Our dental materials laboratory compares how toothbrushes and pastes clean and wear teeth. Brushing by hand can't be repeated, so we need a bench-top toothbrushing test rig.

1. Brush two dental study models side by side, each with its own ordinary manual brush. The models are 71 mm long, 77 wide and 34 high, up to 250 g, with one hole for an M4 screw 26 mm from the back edge. Brushes are 170 mm long, up to 20 g, with a handle about 11 x 5 mm.
2. Give level strokes settable from 35 to 60 mm, upright strokes of at least 18 mm, and the two combined, at up to 120 double strokes a minute, for an hour at a time.
3. Set the brushing force anywhere from 1 to 4 N and read it separately for each model. It should vary by no more than 0.5 N within a stroke.
4. Move each model at least 80 mm along the stroke under power. By hand, allow 60 mm toward the brush, 50 mm in height, and turning to present other teeth.
5. Change a model or brush by hand without disturbing the force sensing.
6. Toothpaste slurry will drip and splash. Keep it off the force sensing and electronics.
7. Run from our 12 V supply, drawing no more than 50 W.
8. Fit a bench space 850 mm wide, 700 deep and 450 high with everything at the ends of its travel, and weigh under 15 kg.
9. Put a stop control at the front that cuts all motion. Nothing may drop when power goes.

We need one rig a year. A university workshop will build it. One machinist does the work, and there is no money or time for moulds or castings.

**Design reasoning**

**What has to move**

Something must reciprocate at 2 Hz over 60 mm. I can shake the models or the brushes. A model with its holder, force sensing and hand adjustments comes to about 1.5 kg, so two make 3 kg, and the sensing would be shaken too. A tower carrying both brushes and the upright drive comes to about 2.6 kg. I move the brushes and let the models stand still while they are brushed.

The tower stands behind and the models in front, with the bristles facing the operator. One clamp points its brush left and the other, 62 mm lower, takes a brush pointing right. Each model therefore has its own side, and both are reached from the front.

**The stroke**

A reversing screw is the obvious alternative to a crank. At 60 mm and 2 Hz the peak speed is 0.03 x 12.6 = 0.38 m/s, which on a screw of 10 mm lead means over 2,200 rpm, reversed four times a second. A crank needs only 120 rpm in one direction. Its pin clamps in an open slot at 15 to 33 mm radius. Because the rod runs at a slant, this gives strokes of 30 to 67 mm.

The worst torque is at the longest radius. Acceleration is 12.6² x 0.033 = 5.2 m/s², so 2.6 kg needs 13.6 N, which peaks at about 0.5 x 13.6 x 0.033 = 0.22 N m. Allowing 7 N for bristles and seals adds 0.23 N m. A 12 V worm gearmotor rated 0.6 N m at 160 rpm covers the 0.45. At its full 160 rpm the longest stroke would leave no margin.

The tower rides on a 12 mm miniature rail with two blocks. Two brushes at 5.5 N, 256 and 194 mm above the blocks, put 2.5 N m across the rail. A dog under the tower runs between two rubber buffers with 70 mm of travel, so the blocks can't leave the rail when the rod is off.

The upright stroke gets a second motor of the same kind, on the tower itself. A 10 mm crank lifts the column 20 mm on a second miniature rail. The column's 0.8 kg needs about 9 N x 0.01 = 0.09 N m. At its lowest the column's foot stays 27 mm above the base, so a finger isn't crushed there. With both cranks turning, the brush draws an oval, at its smallest about 30 x 20 mm. Each motor has an index pulse to keep the two in step.

**Holding the force**

A rigid holder would turn every bump into a large force change. A hanging weight would hold the force flattest, but each model would need a cord and pulley that follow it in three directions. I put each model on a small ball guide that lets it float forward against a spring, and stand that spring on a 10 N load cell.

The spring has 0.6 mm stainless wire, 6.6 mm mean diameter and eight coils, which gives 70,000 x 0.6⁴ / (8 x 6.6³ x 8) = 0.49 N/mm. Compressed 1.5 mm at rest and 11.2 mm at the stop, it works from 0.7 to 5.5 N, and the stop protects the cell. A spring half as stiff would halve the variation, but going from 1 to 4 N would take 12 mm and the float has 9.7.

The force is set by hand. A knob feeds the whole frame toward the brush on an M6 screw, 1 mm a turn, so with a stiff brush one turn is about half a newton.

**Bringing the models to the brush**

Both models share one 500 mm ball slide, each on its own slider. The left has 107 mm of travel and the right 95. Outward the rail's ends limit them, and inward the two frames come within 2 mm of each other. Each is driven by a small spur gearmotor at 24 rpm through a 20-tooth, module 0.8 brass pinion on an acetal rack: 24 x 50.3 mm a minute is 20 mm/s. Rated torque of 0.3 N m gives 37 N at the rack. A current limit caps it near 60 N, where a rack tooth sees about 37 N/mm². The rack slides over the floor of a PVC channel, which takes the force that pushes the teeth apart.

Above each slider a short double T-slot rail carries the hand cross slide, with 76 mm of travel on acetal pads. A beam, an upright and a sliding shelf give 57 mm of height on the left and 61 on the right. A knurled nut sets the height against springs, and a lever locks the shelf. T-slot profile suits one machinist because it needs little more than sawing, drilling and tapping.

Each model sits on a T-slotted seat with one M4 screw. It slides, swivels, and comes off with its nut, and the guide and cell stay untouched.

**A base that can be lifted**

A 610 mm square of 9.5 mm aluminium would weigh 9.5 kg. Acrylic weighs 4.2 kg, and slurry wipes off it. The difference alone would take the rig past 15 kg. Acrylic threads are poor under shaking loads, so the drives bolt through it into steel strips underneath. Only light, steady loads use threads in the acrylic.

At one rig a year nothing justifies tooling. Most plates and the brackets are laser cut, most blocks and the cranks are milled, and angles are sawn from stock. Motors, guides, cells, clamps and rod ends are bought.

**Slurry and wiring**

A bent aluminium plate roofs each float guide, spring and cell. The controller stands behind the tower under a hood that is open at its ends and has a small USB window in its rear wall. The lift motor's 4 mm cable rolls in a level loop of 45 mm radius, clamped at both ends. The stop button and supply socket share a box at the front left corner, and two cords run from it under the base. The button cuts the 12 V feed to all four motors.

**Assembly and service**

The slide and channel go on the base early, then each frame and its motor, which slides in slots to set the mesh. Shelves are built on the bench and lowered onto their uprights. The stroke rail, tower, motors and rods follow, then the column with its clamps, and last the board, hood and stop box.

**Check against the brief**

- Two models and two brushes: met, with a clamp, seat and cell for each.
- Strokes: met, 30 to 67 mm level and 20 mm upright, combined as an oval.
- 120 double strokes a minute: met on torque, 0.45 of 0.6 N m. Motor temperature over an hour is to be tested.
- Force of 1 to 4 N, read per model: met on range, 0.7 to 5.5 N. The float guide's drag doesn't pass through the cell, so the accuracy of the reading is to be tested.
- Variation of 0.5 N: missed overall. It isn't yet shown even on level strokes along the three molars, whose outer faces line up within about 0.5 mm once the model is swivelled 15 degrees, or 0.3 N, because the guide's drag comes on top. Missed with a stiff brush where a long stroke runs onto the first premolar, which lies 2 mm back: about 1 N. Upright strokes cross roughly 3 mm of shape, which is 1.5 N with a stiff brush. A springy handle may halve that, which is still too much. Before release a tension spring of about 0.05 N/mm, set by a screw, must replace the float spring and run forward under the shelf, since going from 1 to 4 N stretches it 60 mm. A long combined stroke can cross 3 + 2 = 5 mm, which then gives 0.25 N and leaves as much for the guide's drag and the model's inertia, both still to be measured.
- Powered travel: met, 95 mm at the least. Hand travel: met, 76 and 57 mm. The model swivels on its screw; reach to the front teeth is to be tested.
- Changing models and brushes: met, with one screw for a model and thumb screws for a brush. The left shelf is lowered first, so that its model passes under the brush.
- Slurry: the cells and board are roofed, to be tested with real splashes. The carriage motors' terminals and the in-line plugs on the base aren't, and must get splash covers. The slides and threaded rods are exposed and need wiping. The rods are stainless, since plain steel ones would rust.
- 50 W: met with both cranks at their 1.9 A limits, 46 W. Running even one carriage at its limit as well would reach 51 W, so the controller must be programmed to move the carriages only while both cranks stand still.
- Space: met without the guard and screen, about 735 x 610 x 387 mm at the ends of travel; to be checked with them.
- Mass: estimated at 11 to 13 kg without the guard and screen, to be weighed with them.
- Stop: met. Nothing should drop, since the worm holds the column, but this is to be tested on the actual motor.

Two weak spots remain. The rack teeth have 0.16 mm of backlash, so a model can rock slightly if the slider's drag doesn't hold it. That drag must be measured against the brush's pull along the stroke; if it is the smaller, each slider needs a friction pad. The cranks run unguarded, and near the ends of a stroke motor torque no longer limits the rod's force, so hands must stay clear. Before release a fixed guard must enclose both cranks, their rods and the tower's path behind the brushes, and a lift-off front screen that cuts the motors when removed must cover the clamps, which can trap fingers against the models. Whether both keep within the 2 kg left under the mass limit must still be checked. The drawing doesn't include these changes yet: it still has the old float spring and lacks the tension spring, the splash covers, the guard and the screen.

design.py (build123d, millimetres) builds the pieces and their assembly, and ends with product, the parts list, where each made piece names the folder of its shop programs. Its other words: bodies: what moves as one, the first standing still; joins: how the copies of a body hold; joints: a tree, each at 0 in the pose drawn; stops: copies that meet at the end of a range; loops: pins that close a linkage; couples: gears, screws, belts and cables; followers: pushed along until they touch; springs: their two ends; cables: drawn only; order: each copy with the way it comes from, and how far; show: about six seconds of the product at work; yearly: how many are made in a year; spec: the ratings, loads, sizes and flows of such a product; drives: what moves each axis; tools: tool points with their payload. Part 1 of 4:

FILE: design.py
"""Toothbrushing test rig: two cranks scrub a clamped brush along dental arches that two rack-driven carriages bring to it."""

from collections import namedtuple
from functools import cache
from math import acos, copysign, cos, degrees, pi, radians, sin, tan

from build123d import *


# ---------------------------------------------------------------- sizes
# Pairs are (left, right).
SIDES = (-1, 1)
X, Y, Z = Vector(1, 0, 0), Vector(0, 1, 0), Vector(0, 0, 1)
PITCH = {3: 0.5, 4: 0.7, 5: 0.8, 6: 1.0}
CLEAR = {3: 3.4, 4: 4.5, 5: 5.5, 6: 6.6}
WASHER = {3: (3.2, 7, 0.5), 4: (4.3, 9, 0.8), 6: (6.4, 12, 1.6)}
SINK_D = 6.8  # for M3 countersunk heads

# Base
BASE_W, BASE_T, BASE_Y = 609.6, 9.5, 124
FOOT_D, FOOT_H = 16, 6
FEET = [(0, 52), (-150, 52), (150, 52), (-25, 206), (-285, 405), (200, 405)]
CORNER_PAD = (48, 58, 18)  # width, depth, cut corner
DECK = FOOT_H + BASE_T
SPARE_HOLE = (290, -58.5)
TIE_W, TIE_MOUNTS = 19, [(-265, 254), (286, 357)]
HIDDEN_TIES = [(-246, 140), (181, 140), (282, 160)]
PLUG_SIZE, PLUGS = (11, 42, 8), [(-271, 42, -8), (222, 80, 90)]  # x, y, heading
STRIP_W, STRIP_T, STRIP_END, STRIP_PITCH = 12.7, 4.76, 7, 29.4  # the drives are bolted through the acrylic into steel nut strips
CLIP_W, CLIP_BORE, CLIP_WALL, CLIP_REACH, RACK_CLIP = 10, 4, 1.2, 8, (250, -44)  # cable clips; two keep the motor leads down under the racks

# T-slot framing, 10 series
BAR, BAR_R = 25.4, 1.5
SLOT_W, SLOT_LIP, SLOT_INSIDE, SLOT_DEPTH, SLOT_FLOOR = 6.5, 2.2, 14.3, 8.2, 5.8
SLOT_NUT_L = 14
CORE_D = 5
LINES, LINE_W, LINE_DEPTH = (6, 9.2), 1, 0.3
HALF = BAR / 2
CORNER_PIN, CORNER_PIN_AT = (3, 8), 9.9  # two spring pins clock each upright on its beam

# Slide pack FBW3590 and trucks
RAIL_L, RAIL_W, RAIL_H, RAIL_WALL, RAIL_Y, RAIL_PITCH = 500, 37, 10.7, 1.6, 52, 90
RACE = (4.2, 9.2, 15.2)  # ball race: from, to, half width between its lips
SLIDER_L, SLIDER_H, SLIDER_OUT = 100, 16, 21
TRUCK_X = 95.5
TRUCK_PLATE = (104, 64, 1.9)
CROSS_L, CROSS_Y = 152.4, -47.85
CROSS_Z = DECK + SLIDER_H + TRUCK_PLATE[2] + HALF
END_PLATE_H, END_PLATE_T = 29, 4.76
KNOB_PLATE_T, KNOB_PLATE_H, KNOB_PLATE_FOOT, KNOB_PLATE_TOP = 6.35, 55, 48, 28
KNOB_D, KNOB_T, JOURNAL_D, JOURNAL_PLAY, OIL_HOLE_X = 25, 7, 10, 0.08, 3
WAVE_WASHER = (10.2, 18, 0.8)  # fitted height, of 1.5 free: it keeps the thrust washer on the plate, on the side that the brush loads
LEAD_SCREW_L = 110
HOME_SWITCH, HOME_SCREWS, HOME_Y, HOME_TRAVEL = (23, 14, 6), (14, 3.5), 79, 75  # it closes before the slider meets the rail's end
HOME_REACH = 18  # the magnet closes the reed from its inner end, and never comes over the dead spot at its middle
MAGNET_D, MAGNET_H, MAGNET_AT = 6, 3, (74, 77)  # under the truck plate
HOME_X = MAGNET_AT[0] + HOME_TRAVEL + HOME_REACH

# Saddle and its pads
SADDLE_W, SADDLE_L, SADDLE_Y, SADDLE_WEB, SADDLE_FLANGE, SADDLE_H = 98.4, 71.4, -4.3, 7, 8, 31.5
SADDLE_BOLTS, SADDLE_PAD_PITCH, SADDLE_HAUNCH = 82.6, 50.8, 3.2
WALL, PAD_PLAY = 4, 0.02  # the play that the gibs are set to
PAD_W, PAD_T, SIDE_PAD_T, KEY_H = 18, 2.3, 4.3, 5
TOP_KEY_PLAY, SIDE_KEY_PLAY, BLOCK_KEY_PLAY = 0.6, 0.06, 0.1  # the top keys stand clear; the others are milled to suit the slot as measured
GIB_ROOM, GIB_POCKET, GIB_SCREW_L, BLOCK_GIB_PITCH = 0.3, (4.1, 1.5), 10, 32  # one pad of each slide is a gib on two locked set screws
SADDLE_PAD_L, BLOCK_PAD_L = 70, 47
SADDLE_IN = BAR + PAD_PLAY + SIDE_PAD_T
SADDLE_TOP = CROSS_Z + HALF + PAD_PLAY + PAD_T + SADDLE_WEB
SCREW_WAY = (8, 3.5)  # groove for the lead screw in saddle and beam
BARREL_D, BARREL_H, BARREL_Y, BARREL_PLAY = 11, 13, -27, 0.06
BARREL_SLOT = (1.6, 1.2)  # a driver in it lines the nut up on the lead screw before it is bonded

# Rack drives
MODULE, PINION_TEETH, PRESSURE_ANGLE, BACKLASH = 0.8, 20, 20, 0.08
PINION_W, PINION_HUB_D, PINION_HUB_L = 6.4, 13, 7
PINION_R = MODULE * PINION_TEETH / 2
MOTOR_X, MOTOR_Z, MOTOR_SHAFT_D = 231.5, DECK + 26, 5
MOTOR_W, MOTOR_H, MOTOR_L, MOTOR_R, MOTOR_UP, ARMATURE_UP = 27, 40, 32, 9, 7.5, 16
MOTOR_SCREWS = [(-8, 15), (8, 15)]
RACK_T, RACK_L, RACK_HEAD, RACK_BAR, RACK_KNEE, RACK_EYE = 4.8, (169, 164), 12.5, 10, (21, 44), 21.5
RACK_GAPS = (range(-34, 13), range(-34, 11))  # counted outward from the pinion
RACK_BOSS_D, RACK_BOSS_H, RACK_RECESS, BUSH_D, BUSH_BORE, BUSH_PRESS = 7, 4, 1, 5, 3, 0.08
LIMITER_D, LIMITER_L = 8, 5  # sleeves that keep the rack screws from crushing the acetal
RACK_Y = CROSS_Y - KNOB_PLATE_T - RACK_T / 2
RACK_LINE = MOTOR_Z - PINION_R - CROSS_Z
CHANNEL_L, CHANNEL_W, CHANNEL_GROOVE = 500, 12.7, (6.2, 4)
BRACKET_W, BRACKET_L, BRACKET_H, BRACKET_T, BRACKET_R, BRACKET_CORNER, BRACKET_Y = 46, 51, 48, 1.9, 2, 4, -63.3
BRACKET_SLOT = (STRIP_PITCH / 2, -26, 32, 4.8)  # x, y, length, width
BRACKET_SCREW_Y, MOTOR_PILOT = (-18, -26), 10
MESH_SET = 1.4  # the motor slides up and down by this much to set the mesh

# Frames and shelves
BEAM_ENDS = ((-265, -25), (19, 283))
UPRIGHT_X, UPRIGHT_L = (-230.5, 149.5), (226.5, 134)
BEAM_Z, BEAM_TOP = SADDLE_TOP + HALF, SADDLE_TOP + BAR
BLOCK_Z, BLOCK_H, BLOCK_BACK, BLOCK_WEB, BLOCK_FACE = (175.5, 125), 49, -10, 14.2, 24.7
BLOCK_IN = HALF + PAD_PLAY + PAD_T
BLOCK_W = 2 * (BLOCK_IN + WALL)
ROD_X, ROD_L, ROD_IN = 19.7, (145, 135), 14
TOP_T, TOP_REACH, TOP_CORNER = (3.04, 4.8), 28.5, 3
SOCKET_X, SOCKET_W, SOCKET_Z, SOCKET_BORE, CUP_D, CUP_BORE, CUP_H = -32, 28, (-3.5, 6.5), 20, 17, 12, 11
NECK_X, NECK_W, NECK_DEPTH = -15.5, 4.8, 4
THUMB_D, THUMB_T, THUMB_HUB = 20, 5, (11, 1)
SPRING_WASHER = (6.4, 15, 1.6)
SPRING_ROOM = [BEAM_TOP + length - z - BLOCK_H for length, z in zip(UPRIGHT_L, BLOCK_Z)]
Coil = namedtuple("Coil", "wire outer coils free fitted")
SLIM_SPRING = Coil(0.9, 8.2, 16, 41, (SPRING_ROOM[0] - 2 * SPRING_WASHER[2]) / 3)
WIDE_SPRING = Coil(1.1, 14, 14, 90, SPRING_ROOM[1])
SHELF = (69.85, 25.4, 3.2)  # angle: reach, drop, wall
LEVER_L, LEVER_H, LEVER_STUD, LEVER_DROOP = 30, 26, 16, (90, 26)  # a clamping lever behind each block locks it on its upright
# Upward a shelf ends at the working length of its springs. Downward the right one lands on its beam, the left one on a nut in the rear slot
SHELF_RANGE = ([-26, 31], [-31.4, 30])
LOOP_STRIP, LOOP_X = (105, 24, 3), (-143, 64)
TAPES, TAPE_T = [(-254.5, 21), (212.5, 32), (251, 19)], 0.3  # middle, width

# Floating arch mounts, measured from the shelf's top under the guide block. The brush pushes the arch forward on a ball guide, against a
# spring of 0.5 N/mm that stands on the load cell: 0.7 N at rest, 5.5 N at the stop. The knob sets the load, and the cell takes no knock.
FLOAT_X, FLOAT_BLOCK_Y = (48, 30), 9.25  # from the shelf's heel
FLOAT_BLOCK, FLOAT_PATTERN, FLOAT_H = (31.2, 25, 7.1), (10, 19), 9  # wide miniature guide MGW7C; the block lies on its back and the rail moves
FLOAT_RAIL, FLOAT_RAIL_Y, FLOAT_BOLTS_Y = (50, 14, 5.2), 17.5, (7.5, 37.5)
FLOAT_SPRING = Coil(0.6, 7.2, 8, 19.5, 18)
DRIP_X, DRIP_FRONT, DRIP_CORNER, DRIP_DROP, DRIP_T, DRIP_R = (-44, 17), -9, (16, 28), 16, 2.28, 2.5  # roof and apron over guide, cell and spring
SHOULDER_D, SHOULDER_L = 4, 12  # the stop screw, ISO 7379
CELL, CELL_SPAN, CELL_PAIR, CELL_X, CELL_Y = (47, 6, 12), 40, 6, -18, 23  # load cell TAL221, on edge behind the shelf
SPACER_X, SPACER_Y, SPACER_FOOT, HORN_W, LAND_X, RELIEF = (-14, 15.5), 10, (8, 6), 7, -2, 3  # foot: width, thickness
APRON_Y, FLOAT_TRAVEL = CELL_Y + CELL[1] + FLOAT_SPRING.fitted, SHOULDER_L - DRIP_T
CELL_Z, HORN_X, HORN_Y = -SHELF[2] - CELL[2] / 2, SPACER_X[1] - HORN_W / 2, APRON_Y - FLOAT_TRAVEL
# An arch slides along the T-slot of its seat and swivels on one clamp screw, so that any row of teeth can be laid along the stroke.
SEAT_X, SEAT_Y, SEAT_TAIL = (-28, 16), (-9, 11), (16, 42)  # tail: width, reach
T_NECK, T_HEAD, SQUARE_NUT = (4.8, 2), (8, 3.2), (7, 2.2)  # width and height; the nut is DIN 562 M4
PIVOT_X, SEAT_H, ARCH_SLIDE = (-20.5, 0), (10.7, 6.4), (33, 24)
SEAT_TILT = (4, 0)  # the left arch is tipped up at its front and at its far side

# Dental study model; x runs from its back to the incisors
ARCH_OUTLINE = [(0, 32), (7, 38.5), (59, 25), (71, 7)]
ARCH_RIM = [(-1, 28), (8, 24.5), (20, 18), (30, 13.5), (39, 11.5), (47, 12), (52, 13.5), (57, 11), (63, 11.5), (72, 14)]
ARCH_FLOOR, ARCH_MIDDLE, ARCH_BACK, TONGUE_W = 10.5, 36.5, 3, 40
ARCH_PIVOT = 26  # its mounting hole
ARCH_STUDS = [(18, 35.6, 75), (64, 17.5, 34), (64, -17.5, -34)]  # x, y, heading
GUM_CREST, GUM_FALL, ROOT_L, SOCKET_PLAY = 28, 0.05, 4, 0.12  # the crest falls toward the incisors
Tooth = namedtuple("Tooth", "length width height edge cusps")  # edge: the share of the width left at the top
MOLAR, PREMOLAR = Tooth(10.8, 10, 6, 0.78, 4), Tooth(7.4, 8, 6, 0.7, 2)
CANINE, INCISOR = Tooth(6.4, 7, 7.5, 0.35, 0), Tooth(5.1, 5.8, 7, 0.28, 0)
TOOTH_ROW = [(MOLAR, 15, 30, -11), (MOLAR, 26, 27.6, -14), (MOLAR, 37, 24.6, -18), (PREMOLAR, 46, 21.2, -24),
             (PREMOLAR, 53, 17.4, -32), (CANINE, 59, 13, -44), (INCISOR, 63, 8, -62), (INCISOR, 65, 2.8, -82)]

# Miniature profile rails, size 12
GUIDE_L, GUIDE_W, GUIDE_H, GUIDE_PITCH = 145, 12, 8, 25
RUNNER_L, RUNNER_W, RUNNER_H, RUNNER_PATTERN = 34.7, 27, 13, (15, 20)
STROKE_RAIL, STROKE_RUNNERS = (-12.5, 225), (-53, -17)
LIFT_RAIL_Z, LIFT_RUNNERS = 124, (-26, 26)
STROKE_RANGE = [-11, 59]  # between the buffers, which keep both blocks on the rail
STRAP_Y, STRAP_W, STRAP_H, STRAP_T, STRAP_R = 250, 14, 24, 2.66, 3  # the stroke stop
DOG_D, DOG_L, DOG_IN, BUFFER_D, BUFFER_H = 6, 30, 12, 8, 3
STRAP_INSIDE = STROKE_RANGE[1] - STROKE_RANGE[0] + DOG_D + 2 * BUFFER_H

# Brush carriage
ANGLE = (63.5, 101.6, 6.35)  # foot, height, wall
RISER = (72, 28.575, 12.7)
RISER_X = sum(STROKE_RUNNERS) / 2
STRAP_X = RISER_X + sum(STROKE_RANGE) / 2
TOWER_PIN, TOWER_PIN_PITCH = (4, 20), 62  # two spring pins square carriage plate and lift angle on the riser
POST_AT, POST_H, LOOP_R = (-30, 275), 45, 45  # the lift motor's cable rolls in a level loop from this post to the hood
CARRIAGE_X, CARRIAGE_W, CARRIAGE_Y, CARRIAGE_T = -23, 146, (202, 286), 6.35
CARRIAGE_TOP = DECK + RUNNER_H + RISER[2] + CARRIAGE_T
LIFT_ANGLE_Y = 206
COLUMN_X, COLUMN_Y, COLUMN_Z, COLUMN_L = -25.5, 116, 42.5, 238
COLUMN_PLATE, COLUMN_PLATE_Z, COLUMN_BOLTS = (59, 122, 7.94), 121, 106
GUIDE_PLATE, GUIDE_PLATE_X, GUIDE_PLATE_Z = (119, 163, 4.76), -22, 121.5
GUIDE_PLATE_Y = COLUMN_Y + BAR + COLUMN_PLATE[2] + RUNNER_H
BRIDGE_W, BRIDGE_H, BRIDGE_Z, BRIDGE_BOLTS = 76.2, 15.875, 64, 65
BRIDGE_L = LIFT_ANGLE_Y - GUIDE_PLATE_Y - GUIDE_PLATE[2]
CAP, CAP_L, CAP_PIN_Z = (25.4, 28.575, 3.2), 61, 15.5
CAP_X = COLUMN_X - BAR + CAP_L / 2
PIN_BLOCK, PIN_BLOCK_X = (34, 15.875, 12.7), -78

# Crank drives
STROKE_ANGLE_X, STROKE_ANGLE_Y, STROKE_ANGLE_L = -243.5, 321, 121
STROKE_SHAFT, STROKE_R, STROKE_AT = (-234, 85.5), 29, 207
STROKE_R_MOST, LIMIT_PIN = 33, (2.5, 18)  # a spring pin across the slot
LIFT_SHAFT, LIFT_R, LIFT_MOTOR_TURN = (-25, 110), 10, 162
LIFT_AT = 270  # the column stands at its lowest, with 27 under its foot: ISO 13854 asks 25 for a finger
WORM_SHAFT_D, WORM_SHAFT_L, WORM_SHOULDER, WORM_PILOT, SHAFT_FLAT = 8, 27.5, (10, 7.8), 20, 0.5
WORM_SCREWS, WORM_OFFSET, WORM_MIDDLE, WORM_CAN_D, WORM_L = [(32, -24), (-32, 24), (32, 24)], 22, 23, 40, 127
CRANK_T, CRANK_HUB_D, CRANK_L, CRANK_TIP, CRANK_SLOT_FROM, CRANK_SINK = 9.53, 26, 57, 14, 15, 12
LIFT_EYE_D = 14
HUB_X, HUB_W, HUB_SLIT, HUB_RELIEF, PINCH_X = (-11.4, 6.5), 15, 2.4, (0.5, 1.6), -7.2  # the slit clamp behind each crank; relief: from, width
ROD_PLANE = 29  # from a motor angle's face to its connecting rod
EYE_D, EYE_W, EYE_L, EYE_THREAD, BALL_D, BALL_W = 18, 6.75, 30, 14, 12.7, 9  # rod end PHS6
SHANK_D, COLLAR_D, COLLAR_L, COLLAR_FLATS = 10, 13, 5, 11
BALL_SPACER = (6.2, 10, 3)  # keeps the rod end's collar 1 clear of the crank
CRANK_BACK = ANGLE[2] + ROD_PLANE - BALL_W / 2 - BALL_SPACER[2] - CRANK_T  # from the motor's face
HUB_L = CRANK_BACK - WORM_SHOULDER[1]
SLEEVE_D, SLEEVE_WALL, SLEEVE_L = 9.525, 1.6, 66
LINK_ROD_L = (145, 160)  # stroke, lift
PIN_SPACER_D, PIN_SPACER_BORE, PIN_SPACER_L = 12.7, 6.2, LIFT_ANGLE_Y - ROD_PLANE - BALL_W / 2 - COLUMN_Y - BAR
STROKE_PINS = (Vector(STROKE_SHAFT[0] + STROKE_R * cos(radians(STROKE_AT)), STROKE_ANGLE_Y - ROD_PLANE, STROKE_SHAFT[1] + STROKE_R * sin(radians(STROKE_AT))),
               Vector(PIN_BLOCK_X, STROKE_ANGLE_Y - ROD_PLANE, CARRIAGE_TOP + PIN_BLOCK[2] / 2))
LIFT_PINS = (Vector(LIFT_SHAFT[0] + LIFT_R * cos(radians(LIFT_AT)), LIFT_ANGLE_Y - ROD_PLANE, LIFT_SHAFT[1] + LIFT_R * sin(radians(LIFT_AT))),
             Vector(CAP_X, LIFT_ANGLE_Y - ROD_PLANE, COLUMN_Z + COLUMN_L + CAP_PIN_Z))

# Three-prong clamps and brush; a clamp points to -y from the column's face
CLAMPS = [(-HALF, 264, 4.5), (HALF, 202, 0)]  # x from the column's middle, z, tilt
JAW_DROOP = (6, 0)
FORK_W, FORK_H, FORK_L, FORK_WALL, FORK_STEM, BOSS_D, BOSS_TOP = 18.6, 48, 27, 1.8, 8, 11, 30
JAW_PIVOT, JAW_PIN_D, JAW_PAD, CLAMP_SCREW_Y = (-12.5, 4.3), 3, (3.5, 8.5), -21.5
CLAMP_SCREW_L, CLAMP_SCREW_TURNS = 23, (65, 10, 0, 100)
PRONG_D, TWIN_PRONG_D, PRONG_SPAN, PRONG_BITE = 6.4, 5, 22, 0.07
BRUSH_Y, BRUSH_T, BRUSH_GRIP, BRUSH_R, BRISTLE_L, BRUSH_HEAD = -66, 5, 11, 1.2, 10, (-126, -95)
BRUSH_EDGE = [(-15, 5.5), (-38, 6), (-64, 5.8), (-78, 3.8), (-86, 2.8), (-91, 4), (-96, 6.2)]

# Controller under its splash hood
BOARD, BOARD_AT, BOARD_HOLE_INSET, STANDOFF_H = (120, 80, 1.6), (-28, 364), 4.5, 10
HOOD_L, HOOD_W, HOOD_H, HOOD_FLANGE, HOOD_T, HOOD_R = 130, 94, 66, 14, 1.52, 2
USB_WINDOW = (22, 22, 19)  # width, height, z
HOOD_CLIP, CLINCH_D = (36, POST_AT[1] + 2 * LOOP_R - BOARD_AT[1]), 5.4
SOCKETS = {"stroke": (-53, 19), "left carriage": (-53, -1), "left cell": (-53, -19), "lift": (53, 19), "right carriage": (53, -1), "right cell": (53, -19),
           "supply": (24, -33), "stop": (-14, -33), "left home": (-24, 33), "right home": (24, 33)}
CORD_HOLE, CORD_HOLE_D = (-101, 322), 14
CORD_PLUG_H = 24  # the stop cord's Mini-Fit Jr plug in its socket, the tallest on the board

# Stop button and supply socket, in a box at the front left corner, clear of all that moves
BOX_W, BOX_H, BOX_WALL, BOX_TONGUE, BOX_SCREWS, BOX_PORT_Z = 50, 50, 3, (16.5, 36, 5), (35.5, 22), 14  # tongue: reach, width, thickness
BOX_AT = (-(BASE_W + BOX_W) / 2 - 0.5, BASE_Y - (BASE_W - BOX_W) / 2)
STOP_D, JACK_D, GLAND_D, PANEL_PLAY = 16, 8, 12, 0.3

# ---------------------------------------------------------------- holes
Bore = namedtuple("Bore", "at along d depth thread blind sink seat reamed", defaults=(0, False, 0, None, False))


def clear(size, at, along, depth, **more):
    """A clearance hole; seat: (diameter, depth) of its counterbore, sink: the diameter of its countersink."""
    return Bore(Vector(at), along, CLEAR[size], depth, **more)


def tapped(size, at, along, length, blind=False):
    return Bore(Vector(at), along, size, length + 3 * PITCH[size] * blind, length, blind)


def reamed(d, at, along, depth, **more):
    return Bore(Vector(at), along, d, depth, reamed=True, **more)


def blind(d, at, along, depth):
    return Bore(Vector(at), along, d, depth, blind=True)


def spaced(count, pitch):
    return [(k - (count - 1) / 2) * pitch for k in range(count)]


def grid(along, across):
    return [(a, b) for a in spaced(2, along) for b in spaced(2, across)]


def motor_holes(x, z, turn):
    """Pilot and screw holes of a worm gearmotor in the upright leg of an angle."""
    screws = [Vector(u, 0, v).rotate(Axis.Y, -turn) + Vector(x, 0, z) for u, v in WORM_SCREWS]
    return [clear(5, at, Y, ANGLE[2]) for at in screws] + [Bore(Vector(x, 0, z), Y, WORM_PILOT, ANGLE[2])]


def pad_holes(thickness, pitch):
    return [tapped(3, (x, 0, 0), Z, thickness + KEY_H) for x in spaced(2, pitch)]


def gib_pockets(pitch):
    return [Bore(Vector(x, 0, 0), Z, *GIB_POCKET) for x in spaced(2, pitch)]


STRIP_HOLES = [tapped(4, (x, 0, STRIP_T), -Z, STRIP_T) for x in spaced(2, STRIP_PITCH)]
RAIL_STRIP_HOLES = [tapped(3, (x, 0, STRIP_T), -Z, STRIP_T) for x in spaced(6, GUIDE_PITCH)]
HOME_HOLES = [clear(3, (x, HOME_SCREWS[1], HOME_SWITCH[2] / 2), -Z, HOME_SWITCH[2] / 2) for x in spaced(2, HOME_SCREWS[0])]
RAIL_HOLES = [clear(4, (x, 0, RAIL_WALL), -Z, RAIL_WALL) for x in spaced(6, RAIL_PITCH)]
SLIDER_SCREWS_X = [s * SLIDER_OUT + x for s in SIDES for x in spaced(2, BAR)]
SLIDER_HOLES = [tapped(4, (x, 0, SLIDER_H), -Z, 9) for x in SLIDER_SCREWS_X]
CHANNEL_HOLES = [clear(3, (x, 0, CHANNEL_W), -Z, CHANNEL_W, seat=(6.5, 7.5)) for x in spaced(4, 140)]
CROSS_BOLTS = [clear(4, (x, RAIL_Y - CROSS_Y, HALF), -Z, BAR, seat=(8, SLOT_DEPTH)) for x in spaced(2, BAR)]
CROSS_CORES = [tapped(6, (x, y, 0), way, 16, True) for y, way in ((0, Y), (CROSS_L, -Y)) for x in spaced(2, BAR)]
KNOB_PLATE_HOLES = [reamed(JOURNAL_D, (0, SADDLE_TOP - CROSS_Z, KNOB_PLATE_T), -Z, KNOB_PLATE_T)]
OIL_HOLE = Bore(Vector(OIL_HOLE_X, KNOB_PLATE_H - HALF, KNOB_PLATE_T / 2), -Y, 3, 18, 6, True)
KNOB_L = KNOB_T + WAVE_WASHER[2] + KNOB_PLATE_T
KNOB_HOLES = [tapped(6, (0, 0, 0), Z, KNOB_L), tapped(3, (0, -KNOB_D / 2, KNOB_T / 2), Y, KNOB_D / 2 - 2)]
PINION_HOLES = [tapped(3, (0, -PINION_HUB_D / 2, PINION_W + PINION_HUB_L / 2), Y, PINION_HUB_D / 2 - 1.5)]
MOTOR_HOLES = [tapped(3, (x, 0, z), -Y, 7) for x, z in MOTOR_SCREWS]
SADDLE_BEAM_HOLES = [clear(5, (x, -SADDLE_Y, -SADDLE_FLANGE), Z, SADDLE_FLANGE) for x in spaced(2, SADDLE_BOLTS)]
SADDLE_SPARE_HOLES = [clear(6, (x, y, 0), -Z, SADDLE_FLANGE) for x, y in grid(SADDLE_BOLTS, SADDLE_PAD_PITCH)]
SADDLE_TOP_HOLES = [clear(3, (x, y, 0), -Z, SADDLE_WEB, sink=SINK_D) for x, y in grid(BAR, SADDLE_PAD_PITCH)]
SADDLE_SIDE_HOLES = [clear(3, (SADDLE_IN + WALL, y, CROSS_Z - SADDLE_TOP), -X, WALL) for y in spaced(2, SADDLE_PAD_PITCH)]
SADDLE_GIB_HOLES = [tapped(4, (-SADDLE_IN - WALL, y, CROSS_Z - SADDLE_TOP), X, WALL) for y in spaced(2, SADDLE_PAD_PITCH)]
SADDLE_HOLES = [*SADDLE_BEAM_HOLES, *SADDLE_SPARE_HOLES, *SADDLE_TOP_HOLES, *SADDLE_SIDE_HOLES, *SADDLE_GIB_HOLES, reamed(BARREL_D, (0, BARREL_Y, -SADDLE_WEB), Z, SADDLE_WEB)]
BARREL_HOLES = [tapped(6, (0, -BARREL_D / 2, SADDLE_WEB), Y, BARREL_D)]
TOP_PAD_HOLES, SIDE_PAD_HOLES, BLOCK_PAD_HOLES = pad_holes(PAD_T, SADDLE_PAD_PITCH), pad_holes(SIDE_PAD_T, SADDLE_PAD_PITCH), pad_holes(PAD_T, BAR)
SIDE_GIB_POCKETS, BLOCK_GIB_POCKETS = gib_pockets(SADDLE_PAD_PITCH), gib_pockets(BLOCK_GIB_PITCH)
GIB_LEVER_HOLE = clear(4, (0, 0, 0), Z, PAD_T - GIB_ROOM + KEY_H)
BEAM_HOLES = [[clear(6, (x - s * TRUCK_X, 0, -HALF), Z, BAR, seat=(11, SLOT_DEPTH))] for s, x in zip(SIDES, UPRIGHT_X)]
BEAM_PIN_HOLES = [[blind(CORNER_PIN[0], (hole.at.X + s * CORNER_PIN_AT, s * CORNER_PIN_AT, HALF), -Z, CORNER_PIN[1] / 2) for s in SIDES] for hole, in BEAM_HOLES]
UPRIGHT_HOLES = [[tapped(6, (0, 0, 0), Z, 16, True), tapped(6, (0, 0, length), -Z, 16, True),
                  *[blind(CORNER_PIN[0], (s * CORNER_PIN_AT, s * CORNER_PIN_AT, 0), Z, CORNER_PIN[1] / 2 + 1) for s in SIDES]] for length in UPRIGHT_L]
BLOCK_PAD_SCREWS = [[clear(3, (0, s * BLOCK_W / 2, BLOCK_H / 2 + z), Y * -s, WALL, sink=SINK_D) for z in spaced(2, BAR)] for s in SIDES]
BLOCK_REAR_HOLES = [[tapped(4, (0, -s * BLOCK_W / 2, BLOCK_H / 2 + z), Y * s, WALL) for z in spaced(3, BLOCK_GIB_PITCH / 2)] for s in SIDES]  # gib, lever, gib
SHELF_BOLTS = [clear(4, (SHELF[2], y, -14), -X, SHELF[2]) for y in spaced(2, 20)]
BLOCK_HOLES = [[*front, *rear, tapped(6, (ROD_X, 0, BLOCK_H), -Z, ROD_IN + 2, True),
                *[tapped(4, (BLOCK_FACE, h.at.Y, SHELF[1] + h.at.Z), -X, BLOCK_FACE - BLOCK_WEB) for h in SHELF_BOLTS]] for front, rear in zip(BLOCK_PAD_SCREWS, BLOCK_REAR_HOLES)]
FLOAT_BLOCK_HOLES = [tapped(3, (x, y, FLOAT_H), -Z, 3.5) for x, y in grid(*FLOAT_PATTERN)]
FLOAT_RAIL_HOLES = [clear(3, (y - FLOAT_RAIL_Y, 0, FLOAT_RAIL[2]), -Z, FLOAT_RAIL[2], seat=(6, 3.2)) for y in FLOAT_BOLTS_Y]
SHELF_FLOAT_HOLES = [[clear(3, (at - s * x, -s * (FLOAT_BLOCK_Y + y), -SHELF[2]), Z, SHELF[2]) for y, x in grid(*FLOAT_PATTERN)] for s, at in zip(SIDES, FLOAT_X)]
SPACER_FOOT_HOLES = [clear(3, (x, FLOAT_BLOCK_Y + y, CELL[2] / 2 - SPACER_FOOT[1]), Z, SPACER_FOOT[1]) for y, x in grid(*FLOAT_PATTERN)[2:]]
SPACER_THREADS = [tapped(3, (CELL_X + CELL_SPAN / 2, CELL_Y, CELL_PAIR / 2), -Y, 7, True),
                  tapped(3, (CELL_X + CELL_SPAN / 2, CELL_Y, -CELL_PAIR / 2), -Y, CELL_Y - SPACER_Y - SPACER_FOOT[0]), tapped(3, (HORN_X, HORN_Y, 0), -Y, 8, True)]
CELL_BOLTS = [Bore(Vector(CELL_SPAN / 2, CELL[1] / 2, z), -Y, 3.2, CELL[1]) for z in spaced(2, CELL_PAIR)]
CELL_HOLES = [tapped(3, (-CELL_SPAN / 2, CELL[1] / 2, z), -Y, CELL[1]) for z in spaced(2, CELL_PAIR)]
APRON_HOLES = [tapped(3, (CELL_X - CELL_SPAN / 2, APRON_Y + DRIP_T, CELL_Z + CELL_PAIR / 2), -Y, DRIP_T), Bore(Vector(HORN_X, APRON_Y + DRIP_T, CELL_Z), -Y, SHOULDER_D + 1, DRIP_T)]
SEAT_TOPS = [Pos(x, 0, h) * Rot(tilt, -tilt, 0) for x, h, tilt in zip(PIVOT_X, SEAT_H, SEAT_TILT)]
SEAT_HOLES = [[tapped(3, (0, y, 0), Z, min(h, 6.5), h > 6.5) for y in FLOAT_BOLTS_Y] for h in SEAT_H]
ARCH_HOLES = [clear(4, (ARCH_PIVOT, 0, ARCH_FLOOR), -Z, ARCH_FLOOR)]
SOCKET_HOLE = blind(3, (SOCKET_X + SOCKET_BORE / 2 - 1, SOCKET_W / 2, 3), -Y, 3)
TOP_HOLES = [[clear(6, (x, 0, t), -Z, t) for x in (0, ROD_X)] for t in TOP_T]
THUMB_HOLES = [tapped(6, (0, 0, 0), Z, THUMB_T + THUMB_HUB[1])]
GUIDE_HOLES = [clear(3, (x, 0, GUIDE_H), -Z, GUIDE_H, seat=(6, 4.5)) for x in spaced(6, GUIDE_PITCH)]
RUNNER_HOLES = [tapped(3, (x, y, RUNNER_H), -Z, 3.5) for x, y in grid(*RUNNER_PATTERN)]
RISER_SCREWS = [clear(3, (at - RISER_X + x, y, RISER[2]), -Z, RISER[2], seat=(6, 5.7)) for at in STROKE_RUNNERS for x, y in grid(*RUNNER_PATTERN)]
RISER_PIN_HOLES = [Bore(Vector(x, 0, RISER[2]), -Z, TOWER_PIN[0], RISER[2]) for x in spaced(2, TOWER_PIN_PITCH)]
RISER_HOLES = RISER_SCREWS + RISER_PIN_HOLES + [tapped(5, (at - RISER_X, 0, RISER[2]), -Z, RISER[2]) for at in STROKE_RUNNERS]
DOG_HOLE = blind(DOG_D, (0, RISER[1] / 2, RISER[2] / 2), -Y, DOG_IN)
STRAP_HOLES = [clear(4, (x, 0, STRAP_T), -Z, STRAP_T) for x in spaced(2, STRIP_PITCH)]
PIN_BLOCK_Y = STROKE_PINS[1].Y - BALL_W / 2 - WASHER[6][2] - PIN_BLOCK[1] / 2
PIN_BLOCK_SCREWS = [clear(4, (x, 0, PIN_BLOCK[2]), -Z, PIN_BLOCK[2]) for x in spaced(2, 22)]
PIN_BLOCK_HOLES = PIN_BLOCK_SCREWS + [tapped(6, (0, PIN_BLOCK[1] / 2, PIN_BLOCK[2] / 2), -Y, PIN_BLOCK[1])]
CARRIAGE_HOLES = [*[tapped(4, (x - CARRIAGE_X, y - CARRIAGE_Y[0], CARRIAGE_T), -Z, CARRIAGE_T) for x, y in [POST_AT, *[(PIN_BLOCK_X + h.at.X, PIN_BLOCK_Y) for h in PIN_BLOCK_SCREWS]]],
                  *[Bore(Vector(RISER_X - CARRIAGE_X + h.at.X, STROKE_RAIL[1] - CARRIAGE_Y[0], CARRIAGE_T), -Z, h.d, CARRIAGE_T) for h in RISER_PIN_HOLES]]
LIFT_PIN_HOLES = [Bore(Vector(RISER_X - CARRIAGE_X + h.at.X, STROKE_RAIL[1] - LIFT_ANGLE_Y, ANGLE[2]), -Z, h.d, ANGLE[2]) for h in RISER_PIN_HOLES]
LIFT_FOOT_HOLES = [clear(5, (at - CARRIAGE_X, STROKE_RAIL[1] - LIFT_ANGLE_Y, ANGLE[2]), -Z, ANGLE[2]) for at in STROKE_RUNNERS]
LIFT_BRIDGE_HOLES = [clear(5, (x, ANGLE[2], BRIDGE_Z - CARRIAGE_TOP), -Y, ANGLE[2]) for x in spaced(2, BRIDGE_BOLTS)]
LIFT_MOTOR_HOLES = motor_holes(LIFT_SHAFT[0] - CARRIAGE_X, LIFT_SHAFT[1] - CARRIAGE_TOP, LIFT_MOTOR_TURN)
LIFT_ANGLE_HOLES = LIFT_FOOT_HOLES + LIFT_PIN_HOLES + LIFT_BRIDGE_HOLES + LIFT_MOTOR_HOLES
STROKE_FOOT_HOLES = [clear(4, (x, 36 + y, ANGLE[2]), -Z, ANGLE[2]) for x, y in grid(80, STRIP_PITCH)]
STROKE_MOTOR_HOLES = motor_holes(STROKE_SHAFT[0] - STROKE_ANGLE_X, STROKE_SHAFT[1] - DECK, 0)
STROKE_ANGLE_HOLES = STROKE_FOOT_HOLES + STROKE_MOTOR_HOLES
WORM_HOLES = [tapped(5, (x, 0, z), Y, 12) for x, z in WORM_SCREWS]
BRIDGE_HOLES = [tapped(5, (x, y, 0), way, 13, True) for y, way in ((0, Y), (BRIDGE_L, -Y)) for x in spaced(2, BRIDGE_BOLTS)]
GUIDE_PLATE_BOLTS = [clear(5, (CARRIAGE_X - GUIDE_PLATE_X + x, BRIDGE_Z - GUIDE_PLATE_Z, GUIDE_PLATE[2]), -Z, GUIDE_PLATE[2]) for x in spaced(2, BRIDGE_BOLTS)]
GUIDE_PLATE_HOLES = [tapped(3, (COLUMN_X - GUIDE_PLATE_X, LIFT_RAIL_Z - GUIDE_PLATE_Z + h.at.X, GUIDE_PLATE[2]), -Z, GUIDE_PLATE[2]) for h in GUIDE_HOLES]
COLUMN_PLATE_SCREWS = [clear(3, (x, at + y, COLUMN_PLATE[2]), -Z, COLUMN_PLATE[2], seat=(6, COLUMN_PLATE[2] - 3)) for at in LIFT_RUNNERS for y, x in grid(*RUNNER_PATTERN)]
COLUMN_PLATE_HOLES = COLUMN_PLATE_SCREWS + [tapped(5, (x, y, COLUMN_PLATE[2]), -Z, COLUMN_PLATE[2]) for x, y in grid(BAR, COLUMN_BOLTS)[:3]]
COLUMN_SCREWS = [clear(5, (x, -HALF, COLUMN_PLATE_Z - COLUMN_Z + z), Y, BAR, seat=(10, SLOT_DEPTH)) for x, z in grid(BAR, COLUMN_BOLTS)[:3]]
COLUMN_CLAMP_HOLES = [clear(5, (x, HALF, z - COLUMN_Z), -Y, BAR, seat=(10, SLOT_DEPTH)) for x, z, _ in CLAMPS]
COLUMN_CORES = [tapped(6, (x, 0, COLUMN_L), -Z, 22, True) for x in spaced(2, BAR)]
CAP_BOLTS = [clear(6, (COLUMN_X - CAP_X + x, -HALF, CAP[2]), -Z, CAP[2]) for x in spaced(2, BAR)]
CAP_HOLES = CAP_BOLTS + [clear(6, (0, -CAP[2], CAP_PIN_Z), Y, CAP[2])]
PINCH_HOLE = clear(4, (PINCH_X, HUB_W / 2, -(HUB_L + sum(HUB_RELIEF)) / 2), -Y, (HUB_W - HUB_SLIT) / 2)
HUB_HOLES = [tapped(4, (-CRANK_HUB_D / 2, 0, CRANK_T / 2 - 1), X, CRANK_HUB_D / 2 - 3), PINCH_HOLE, tapped(4, PINCH_HOLE.at - Y * HUB_W, Y, PINCH_HOLE.depth)]
LIMIT_HOLE = Bore(Vector(STROKE_R_MOST + 3 + LIMIT_PIN[0] / 2, LIMIT_PIN[1] / 2 + 0.3, CRANK_T / 2), -Y, LIMIT_PIN[0], LIMIT_PIN[1] + 0.6)
STROKE_CRANK_HOLES = [reamed(WORM_SHAFT_D, (0, 0, CRANK_T), -Z, CRANK_T + HUB_L, sink=CRANK_SINK)]
LIFT_CRANK_HOLES = [reamed(WORM_SHAFT_D, (0, 0, CRANK_T), -Z, CRANK_T + HUB_L), tapped(6, (LIFT_R, 0, CRANK_T), -Z, CRANK_T)]
FORK_HOLES = [tapped(5, (0, 0, 0), -Y, FORK_STEM), *[tapped(4, (0, CLAMP_SCREW_Y, s * BOSS_TOP), Z * -s, BOSS_TOP - FORK_H / 2 + FORK_WALL) for s in SIDES]]
BOARD_HOLES = grid(BOARD[0] - 2 * BOARD_HOLE_INSET, BOARD[1] - 2 * BOARD_HOLE_INSET)
HOOD_HOLES = [clear(4, (x, y, HOOD_T), -Z, HOOD_T) for x, y in grid(HOOD_L - 30, HOOD_W + HOOD_FLANGE + 4)]
BOX_HOLES = [clear(4, (BOX_SCREWS[0], y, BOX_H), -Z, BOX_H - DECK, seat=(9, BOX_H - DECK - BOX_TONGUE[2])) for y in spaced(2, BOX_SCREWS[1])]
BOX_PORTS = [Bore(Vector(at), way, d + PANEL_PLAY, BOX_WALL) for d, at, way in
             ((STOP_D, (0, 0, BOX_H), -Z), (JACK_D, (-BOX_W / 2, 0, BOX_PORT_Z), X), (GLAND_D, (8, BOX_W / 2, BOX_PORT_Z), -Y))]
# The acrylic's own threads take only light, steady loads; M3 is tightened to 0.3 N m and M4 to 0.5.
BASE_THREADS = [*[(4, h.at.X, RAIL_Y) for h in RAIL_HOLES],
                *[(3, h.at.X, RACK_Y) for h in CHANNEL_HOLES],
                *[(4, s * RACK_CLIP[0], RACK_CLIP[1]) for s in SIDES],
                *[(3, s * HOME_X + h.at.X, HOME_Y + h.at.Y) for s in SIDES for h in HOME_HOLES],
                *[(3, BOARD_AT[0] + x, BOARD_AT[1] + y) for x, y in BOARD_HOLES],
                *[(4, x + h.at.X, y + h.at.Y) for (x, y), holes in ((BOARD_AT, HOOD_HOLES), (BOX_AT, BOX_HOLES)) for h in holes]]
STRIPS = [*[Pos(s * MOTOR_X, BRACKET_Y + y) for s, y in zip(SIDES, BRACKET_SCREW_Y)], Pos(STRAP_X, STRAP_Y),
          *[Pos(STROKE_ANGLE_X + h.at.X, STROKE_ANGLE_Y + h.at.Y + STRIP_PITCH / 2) * Rot(0, 0, 90) for h in STROKE_FOOT_HOLES[::2]]]
BASE_BOLTS = [*[(h.d, (strip * Pos(h.at)).position) for strip in STRIPS for h in STRIP_HOLES], *[(h.d, Vector(STROKE_RAIL) + h.at) for h in RAIL_STRIP_HOLES]]
BASE_HOLES = [tapped(size, (x, y - BASE_Y, BASE_T), -Z, BASE_T) for size, x, y in BASE_THREADS]
BASE_HOLES += [Bore(Vector(at.X, at.Y - BASE_Y, BASE_T), -Z, size + 1, BASE_T) for size, at in BASE_BOLTS]
BASE_HOLES += [clear(6, (s * SPARE_HOLE[0], SPARE_HOLE[1] - BASE_Y, BASE_T), -Z, BASE_T) for s in SIDES]

# ---------------------------------------------------------------- shared features
STANDING = (Align.CENTER, Align.CENTER, Align.MIN)


def aim(at, way):
    """The place at a point whose z axis points that way."""
    return Plane(origin=at, z_dir=way).location


def round_bar(at, way, d, length, mode=Mode.ADD):
    with Locations(aim(at, way)):
        Cylinder(d / 2, length, align=STANDING, mode=mode)


def block(at, size, mode=Mode.ADD):
    with Locations(at):
        Box(*size, align=STANDING, mode=mode)


def drill(holes):
    """Cuts holes, with their threads, drill points, counterbores and countersinks, in the piece that is being built."""
    for h in holes:
        round_bar(h.at, h.along, h.d, h.thread or h.depth, Mode.SUBTRACT)
        if h.blind:
            core = h.d - PITCH[h.d] * bool(h.thread)
            round_bar(h.at, h.along, core, h.depth, Mode.SUBTRACT)
            with Locations(aim(h.at + h.along * h.depth, h.along)):
                Cone(core / 2, 0, 0.3 * core, align=STANDING, mode=Mode.SUBTRACT)
        if h.seat:
            round_bar(h.at, h.along, *h.seat, Mode.SUBTRACT)
        if h.sink:
            with Locations(aim(h.at, h.along)):
                Cone(h.sink / 2, h.d / 2, (h.sink - h.d) / 2, align=STANDING, mode=Mode.SUBTRACT)


def outline(points, mode=Mode.ADD):
    """A polygon in the sketch that is being drawn, whichever way round its points run."""
    area = sum(a[0] * b[1] - a[1] * b[0] for a, b in zip(points, points[1:] + points[:1]))
    Polygon(*(points if area > 0 else points[::-1]), align=None, mode=mode)


def both_sides(half):
    return half + [(-x, y) for x, y in reversed(half)]


def turned(points):
    """A solid of revolution about z through (radius, z)."""
    with BuildSketch(Plane.XZ) as half:
        outline(points)
    revolve(half.sketch, Axis.Z)


def framing_outline(cells):
    """Corners of a T-slot profile that is one or two cells wide."""
    slope_from = SLOT_DEPTH - (SLOT_INSIDE - SLOT_FLOOR) / 2
    half = [(SLOT_FLOOR / 2, SLOT_DEPTH), (SLOT_INSIDE / 2, slope_from), (SLOT_INSIDE / 2, SLOT_LIP), (SLOT_W / 2, SLOT_LIP), (SLOT_W / 2, 0)]
    half += [p for u in LINES for p in ((u - LINE_W / 2, 0), (u, LINE_DEPTH), (u + LINE_W / 2, 0))]
    cell = both_sides(half[::-1])
    corners = []
    for turn, (count, reach) in enumerate([(cells, HALF), (1, cells * HALF)] * 2):
        side = [(middle + u, reach - depth) for middle in spaced(count, -BAR) for u, depth in cell] + [(-count * HALF, reach)]
        for _ in range(turn):
            side = [(-y, x) for x, y in side]
        corners += side
    return corners


def framing_void():
    """The hollow between the cores of the double profile."""
    neck = HALF - SLOT_INSIDE / 2 - SLOT_LIP
    quarter = [(SLOT_DEPTH, SLOT_FLOOR / 2), (neck, SLOT_FLOOR / 2 + SLOT_DEPTH - neck), (neck, HALF - SLOT_LIP)]
    return both_sides([(x, -y) for x, y in reversed(quarter)] + quarter)


def framing(cells, plane):
    with BuildSketch(plane) as section:
        outline(framing_outline(cells))
        RectangleRounded(cells * BAR, BAR, BAR_R, mode=Mode.INTERSECT)
        with GridLocations(BAR, 0, cells, 1):
            Circle(CORE_D / 2, mode=Mode.SUBTRACT)
        if cells == 2:
            outline(framing_void(), Mode.SUBTRACT)
    return section.sketch


def angle_corners(foot, height, wall):
    """An angle with its heel at the origin; a negative leg runs the other way."""
    u, v = copysign(wall, foot), copysign(wall, height)
    return [(0, 0), (foot, 0), (foot, v), (u, v), (u, height), (0, height)]


def angle_section(plane, *sizes):
    with BuildSketch(plane) as section:
        outline(angle_corners(*sizes))
    return section.sketch


# ---------------------------------------------------------------- base and front drives
def make_base():
    with BuildPart() as base:
        with BuildSketch():
            RectangleRounded(BASE_W, BASE_W, 3)
            with Locations((CORD_HOLE[0], CORD_HOLE[1] - BASE_Y)):
                Circle(CORD_HOLE_D / 2, mode=Mode.SUBTRACT)
        extrude(amount=BASE_T)
        drill(BASE_HOLES)
    return base.part


def nut_strip(holes):
    return flat_plate((2 * (holes[-1].at.X + STRIP_END), STRIP_W, STRIP_T), holes)


def make_nut_strip():
    return nut_strip(STRIP_HOLES)


def make_rail_nut_strip():
    return nut_strip(RAIL_STRIP_HOLES)


def make_corner_pad():
    width, depth, cut = CORNER_PAD
    with BuildPart() as pad:
        with BuildSketch() as plan:
            outline([(0, 0), (width, 0), (width, depth - cut), (width - cut, depth), (0, depth)])
            fillet(plan.vertices(), 3)
        extrude(amount=FOOT_H)
    return pad.part


def make_rack_channel():
    width, depth = CHANNEL_GROOVE
    with BuildPart() as channel:
        Box(CHANNEL_L, CHANNEL_W, CHANNEL_W, align=STANDING)
        block((0, 0, CHANNEL_W - depth), (CHANNEL_L, width, depth), Mode.SUBTRACT)
        drill(CHANNEL_HOLES)
    return channel.part


def motor_openings():
    with BuildSketch() as openings:
        SlotCenterToCenter(MESH_SET, MOTOR_PILOT + 0.4, rotation=90)
        with Locations(*MOTOR_SCREWS):
            SlotCenterToCenter(MESH_SET, CLEAR[3], rotation=90)
    return openings.sketch


def make_motor_bracket():
    slot_x, slot_y, slot_l, slot_w = BRACKET_SLOT
    with BuildPart() as bracket:
        extrude(angle_section(Plane.YZ, -BRACKET_L, BRACKET_H, BRACKET_T), BRACKET_W / 2, both=True)
        fillet(bracket.edges().filter_by(Axis.X).sort_by_distance((0, -BRACKET_T, BRACKET_T))[0], BRACKET_R)
        fillet(bracket.edges().filter_by(Axis.X).sort_by_distance((0, 0, 0))[0], BRACKET_R + BRACKET_T)
        fillet(bracket.edges().filter_by(Axis.Z).group_by(Axis.Y)[0] + bracket.edges().filter_by(Axis.Y).group_by(Axis.Z)[-1], BRACKET_CORNER)
        with BuildSketch():
            with Locations((-slot_x, slot_y), (slot_x, slot_y)):
                SlotOverall(slot_l, slot_w, rotation=90)
        extrude(amount=BRACKET_T, mode=Mode.SUBTRACT)
        extrude(Plane.XZ * Pos(0, MOTOR_Z - DECK) * motor_openings(), BRACKET_T, mode=Mode.SUBTRACT)
    return bracket.part


def make_pinion():
    base_r, root_r, tip_r = PINION_R * cos(radians(PRESSURE_ANGLE)), PINION_R - 1.25 * MODULE, PINION_R + MODULE

    def involute(r):
        return tan(acos(base_r / r)) - acos(base_r / r)

    def flank(r, side):
        half = (pi * MODULE / 2 - BACKLASH) / (2 * PINION_R) + involute(PINION_R) - involute(max(r, base_r))
        return r * cos(half), side * r * sin(half)

    radii = [base_r + (tip_r - base_r) * k / 4 for k in range(5)]
    with BuildPart() as pinion:
        with BuildSketch(mode=Mode.PRIVATE) as tooth:
            with BuildLine():
                for side in SIDES:
                    Spline([flank(r, side) for r in radii])
                ThreePointArc(flank(tip_r, -1), (tip_r, 0), flank(tip_r, 1))
                Polyline(flank(base_r, -1), flank(root_r - MODULE, -1), flank(root_r - MODULE, 1), flank(base_r, 1))
            make_face()
        with BuildSketch():
            Circle(root_r)
            with PolarLocations(0, PINION_TEETH):
                add(tooth.sketch)
        extrude(amount=PINION_W)
        round_bar((0, 0, PINION_W), Z, PINION_HUB_D, PINION_HUB_L)
        Hole(MOTOR_SHAFT_D / 2)
        drill(PINION_HOLES)
    return pinion.part

def rack_outline(side):
    """The cranked bar before its teeth are cut; the origin lies between its two screws."""
    top, (knee, ankle), tip = RACK_LINE + MODULE, RACK_KNEE, RACK_L[side > 0]
    corners = [(-RACK_EYE, RACK_HEAD / 2), (knee, RACK_HEAD / 2), (ankle, top), (tip, top), (tip, top - RACK_BAR),
               (ankle - 7, top - RACK_BAR), (knee - 4, -RACK_HEAD / 2), (-RACK_EYE, -RACK_HEAD / 2)]
    with BuildSketch() as plan:
        outline([(side * x, y) for x, y in corners])
        fillet([v for v in plan.vertices() if 0 < side * v.X < tip], 4)
        with Locations((-side * RACK_EYE, 0)):
            Circle(RACK_HEAD / 2)
    return plan.sketch


def rack_recesses(side):
    with BuildSketch() as plan:
        SlotOverall(14, 7)
        with Locations((side * 30.5, -9)):
            SlotOverall(22, 7, rotation=-side * 38)
    return plan.sketch


def rack_gaps(side):
    return [side * (MOTOR_X - TRUCK_X + k * pi * MODULE) for k in RACK_GAPS[side > 0]]


def rack(side):
    half, lean = (pi * MODULE / 2 + BACKLASH) / 2, tan(radians(PRESSURE_ANGLE)) * 1.25 * MODULE
    with BuildPart() as bar:
        extrude(rack_outline(side), RACK_T)
        with BuildSketch():
            with Locations(*[(x, RACK_LINE) for x in rack_gaps(side)]):
                outline(both_sides([(half - lean, -1.25 * MODULE), (half + lean, 1.25 * MODULE)]))
        extrude(amount=RACK_T, mode=Mode.SUBTRACT)
        extrude(Pos(0, 0, RACK_T) * rack_recesses(side), -RACK_RECESS, mode=Mode.SUBTRACT)
        if side > 0:
            round_bar((-RACK_EYE, 0, RACK_T), Z, RACK_BOSS_D, RACK_BOSS_H)
        with Locations((-side * RACK_EYE, 0)):
            Hole(BUSH_D / 2)
        with GridLocations(BAR, 0, 2, 1):
            Hole(LIMITER_D / 2)
    return bar.part


def make_left_rack():
    return rack(-1)


def make_right_rack():
    return rack(1)


def make_rack_bush():
    with BuildPart() as bush:
        Cylinder((BUSH_D + BUSH_PRESS) / 2, RACK_T, align=STANDING)
        chamfer(bush.edges().sort_by(Axis.Z)[-1], 0.3)
        Hole(BUSH_BORE / 2)
    return bush.part


# ---------------------------------------------------------------- trucks and cross slides
def make_truck_plate():
    with BuildPart() as plate:
        with BuildSketch():
            RectangleRounded(*TRUCK_PLATE[:2], 5)
            with Locations(*[(x, 0) for x in SLIDER_SCREWS_X]):
                Circle(CLEAR[4] / 2, mode=Mode.SUBTRACT)
        extrude(amount=TRUCK_PLATE[2])
    return plate.part


def make_cross_rail():
    with BuildPart() as rail:
        extrude(framing(2, Plane.XZ), -CROSS_L)
        drill(CROSS_BOLTS + CROSS_CORES)
    return rail.part


def knob_plate(side):
    top = KNOB_PLATE_H - HALF
    with BuildPart() as plate:
        with BuildSketch() as plan:
            outline(both_sides([(KNOB_PLATE_FOOT / 2, -HALF), (KNOB_PLATE_TOP / 2, top)]))
            if side < 0:
                outline([(-KNOB_PLATE_TOP, top - 4), (-8, top - 4), (-4, top), (-KNOB_PLATE_TOP, top)], Mode.SUBTRACT)
            else:
                chamfer(plan.vertices().group_by(Axis.Y)[-1], 3)
            fillet(plan.vertices(), 1.5)
            with GridLocations(BAR, 0, 2, 1):
                Circle(CLEAR[6] / 2, mode=Mode.SUBTRACT)
            if side > 0:
                with Locations((0, top - 8)):
                    Circle(2.5, mode=Mode.SUBTRACT)
        extrude(amount=KNOB_PLATE_T)
        drill(KNOB_PLATE_HOLES + [OIL_HOLE] * (side < 0))
    return plate.part


def make_left_knob_plate():
    return knob_plate(-1)


def make_right_knob_plate():
    return knob_plate(1)


def make_end_plate():
    with BuildPart() as plate:
        with BuildSketch():
            with Locations((0, END_PLATE_H / 2 - HALF)):
                RectangleRounded(2 * BAR, END_PLATE_H, 1.5)
            with GridLocations(BAR, 0, 2, 1):
                Circle(CLEAR[6] / 2, mode=Mode.SUBTRACT)
        extrude(amount=END_PLATE_T)
    return plate.part


def make_knob():
    """Its journal runs in the knob plate; a jam nut and a set screw lock it on the lead screw."""
    rim, journal = KNOB_D / 2, (JOURNAL_D - JOURNAL_PLAY) / 2
    with BuildPart() as knob:
        turned([(0, 0), (rim - 1, 0), (rim, 1), (rim, KNOB_T - 0.5), (rim - 0.5, KNOB_T), (journal, KNOB_T), (journal, KNOB_L - 0.4), (journal - 0.4, KNOB_L), (0, KNOB_L)])
        drill(KNOB_HOLES)
    return knob.part


def make_saddle():
    """Double-flange plain bearing; the origin is the middle of its top."""
    with BuildPart() as saddle:
        with BuildSketch(Plane.XZ):
            outline(both_sides([(SADDLE_W / 2, 0), (SADDLE_W / 2, -SADDLE_FLANGE), (SADDLE_IN + WALL, -SADDLE_FLANGE),
                                (SADDLE_IN + WALL, -SADDLE_H), (SADDLE_IN, -SADDLE_H),
                                (SADDLE_IN, -SADDLE_WEB - SADDLE_HAUNCH), (SADDLE_IN - SADDLE_HAUNCH, -SADDLE_WEB)]))
        extrude(amount=SADDLE_L / 2, both=True)
        block((0, 0, -SCREW_WAY[1]), (SCREW_WAY[0], SADDLE_L, SCREW_WAY[1]), Mode.SUBTRACT)
        drill(SADDLE_HOLES)
    return saddle.part


def make_barrel_nut():
    with BuildPart() as nut:
        Cylinder((BARREL_D - BARREL_PLAY) / 2, BARREL_H, align=STANDING)
        chamfer(nut.edges().sort_by(Axis.Z)[-1], 0.5)
        block((0, 0, BARREL_H - BARREL_SLOT[1]), (BARREL_SLOT[0], BARREL_D, BARREL_SLOT[1]), Mode.SUBTRACT)
        drill(BARREL_HOLES)
    return nut.part


def bearing_pad(length, thickness, play, holes):
    """A pad whose key runs in a 6.5 slot of the framing."""
    with BuildPart() as pad:
        Box(length, PAD_W, thickness, align=STANDING)
        with BuildSketch(Plane.XY.offset(thickness)):
            RectangleRounded(length, SLOT_W - play, 1.5)
        extrude(amount=KEY_H)
        drill(holes)
    return pad.part


def make_top_pad():
    return bearing_pad(SADDLE_PAD_L, PAD_T, TOP_KEY_PLAY, TOP_PAD_HOLES)


def make_side_pad():
    return bearing_pad(SADDLE_PAD_L, SIDE_PAD_T, SIDE_KEY_PLAY, SIDE_PAD_HOLES)


def make_block_pad():
    return bearing_pad(BLOCK_PAD_L, PAD_T, BLOCK_KEY_PLAY, BLOCK_PAD_HOLES)


def make_side_gib():
    return bearing_pad(SADDLE_PAD_L, SIDE_PAD_T - GIB_ROOM, SIDE_KEY_PLAY, SIDE_GIB_POCKETS)


def make_block_gib():
    return bearing_pad(BLOCK_PAD_L, PAD_T - GIB_ROOM, BLOCK_KEY_PLAY, [*BLOCK_GIB_POCKETS, GIB_LEVER_HOLE])


# ---------------------------------------------------------------- frames and shelves
def beam(k):
    """The origin lies on its axis, over the lead screw."""
    start, end = (x - SIDES[k] * TRUCK_X for x in BEAM_ENDS[k])
    with BuildPart() as bar:
        extrude(framing(1, Plane.YZ.offset(start)), end - start)
        block((0, 0, -HALF), (SCREW_WAY[0], BAR, SCREW_WAY[1]), Mode.SUBTRACT)
        drill(BEAM_HOLES[k] + BEAM_PIN_HOLES[k])
    return bar.part


def make_left_beam():
    return beam(0)


def make_right_beam():
    return beam(1)


def upright(k):
    with BuildPart() as bar:
        extrude(framing(1, Plane.XY), UPRIGHT_L[k])
        drill(UPRIGHT_HOLES[k])
    return bar.part


def make_left_upright():
    return upright(0)


def make_right_upright():
    return upright(1)


def slide_block(k):
    """The origin lies on the upright's axis; x points to the shelf."""
    with BuildPart() as slide:
        block(((BLOCK_BACK + BLOCK_FACE) / 2, 0, 0), (BLOCK_FACE - BLOCK_BACK, BLOCK_W, BLOCK_H))
        block(((BLOCK_BACK + BLOCK_WEB) / 2, 0, 0), (BLOCK_WEB - BLOCK_BACK, 2 * BLOCK_IN, BLOCK_H), Mode.SUBTRACT)
        drill(BLOCK_HOLES[k])
    return slide.part


def make_left_slide_block():
    return slide_block(0)


def make_right_slide_block():
    return slide_block(1)


def shelf(k):
    with BuildPart() as angle:
        extrude(angle_section(Plane.XZ, SHELF[0], -SHELF[1], SHELF[2]), BLOCK_W / 2, both=True)
        drill(SHELF_BOLTS + SHELF_FLOAT_HOLES[k])
    return angle.part


def make_left_shelf():
    return shelf(0)


def make_right_shelf():
    return shelf(1)


def spacer_plan():
    (left, right), horn = SPACER_X, SPACER_X[1] - HORN_W
    inside = [(horn, CELL_Y), (LAND_X - RELIEF, CELL_Y - RELIEF)]
    with BuildSketch() as plan:
        outline([(left, SPACER_Y), (right, SPACER_Y), (right, HORN_Y), (horn, HORN_Y), inside[0], (LAND_X, CELL_Y), inside[1], (left, CELL_Y - RELIEF)])
        fillet([plan.vertices().sort_by_distance(at)[0] for at in inside], 2.8)
    return plan.sketch


def make_cell_spacer():
    """Hangs under the shelf. Its land holds the load cell's fixed end, and its horn stops the drip plate."""
    width, thickness = SPACER_FOOT
    with BuildPart() as spacer:
        extrude(spacer_plan(), CELL[2] / 2, both=True)
        block((0, SPACER_Y + width / 2, -CELL[2] / 2), (CELL[0], width, CELL[2] - thickness), Mode.SUBTRACT)
        drill(SPACER_FOOT_HOLES + SPACER_THREADS)
    return spacer.part
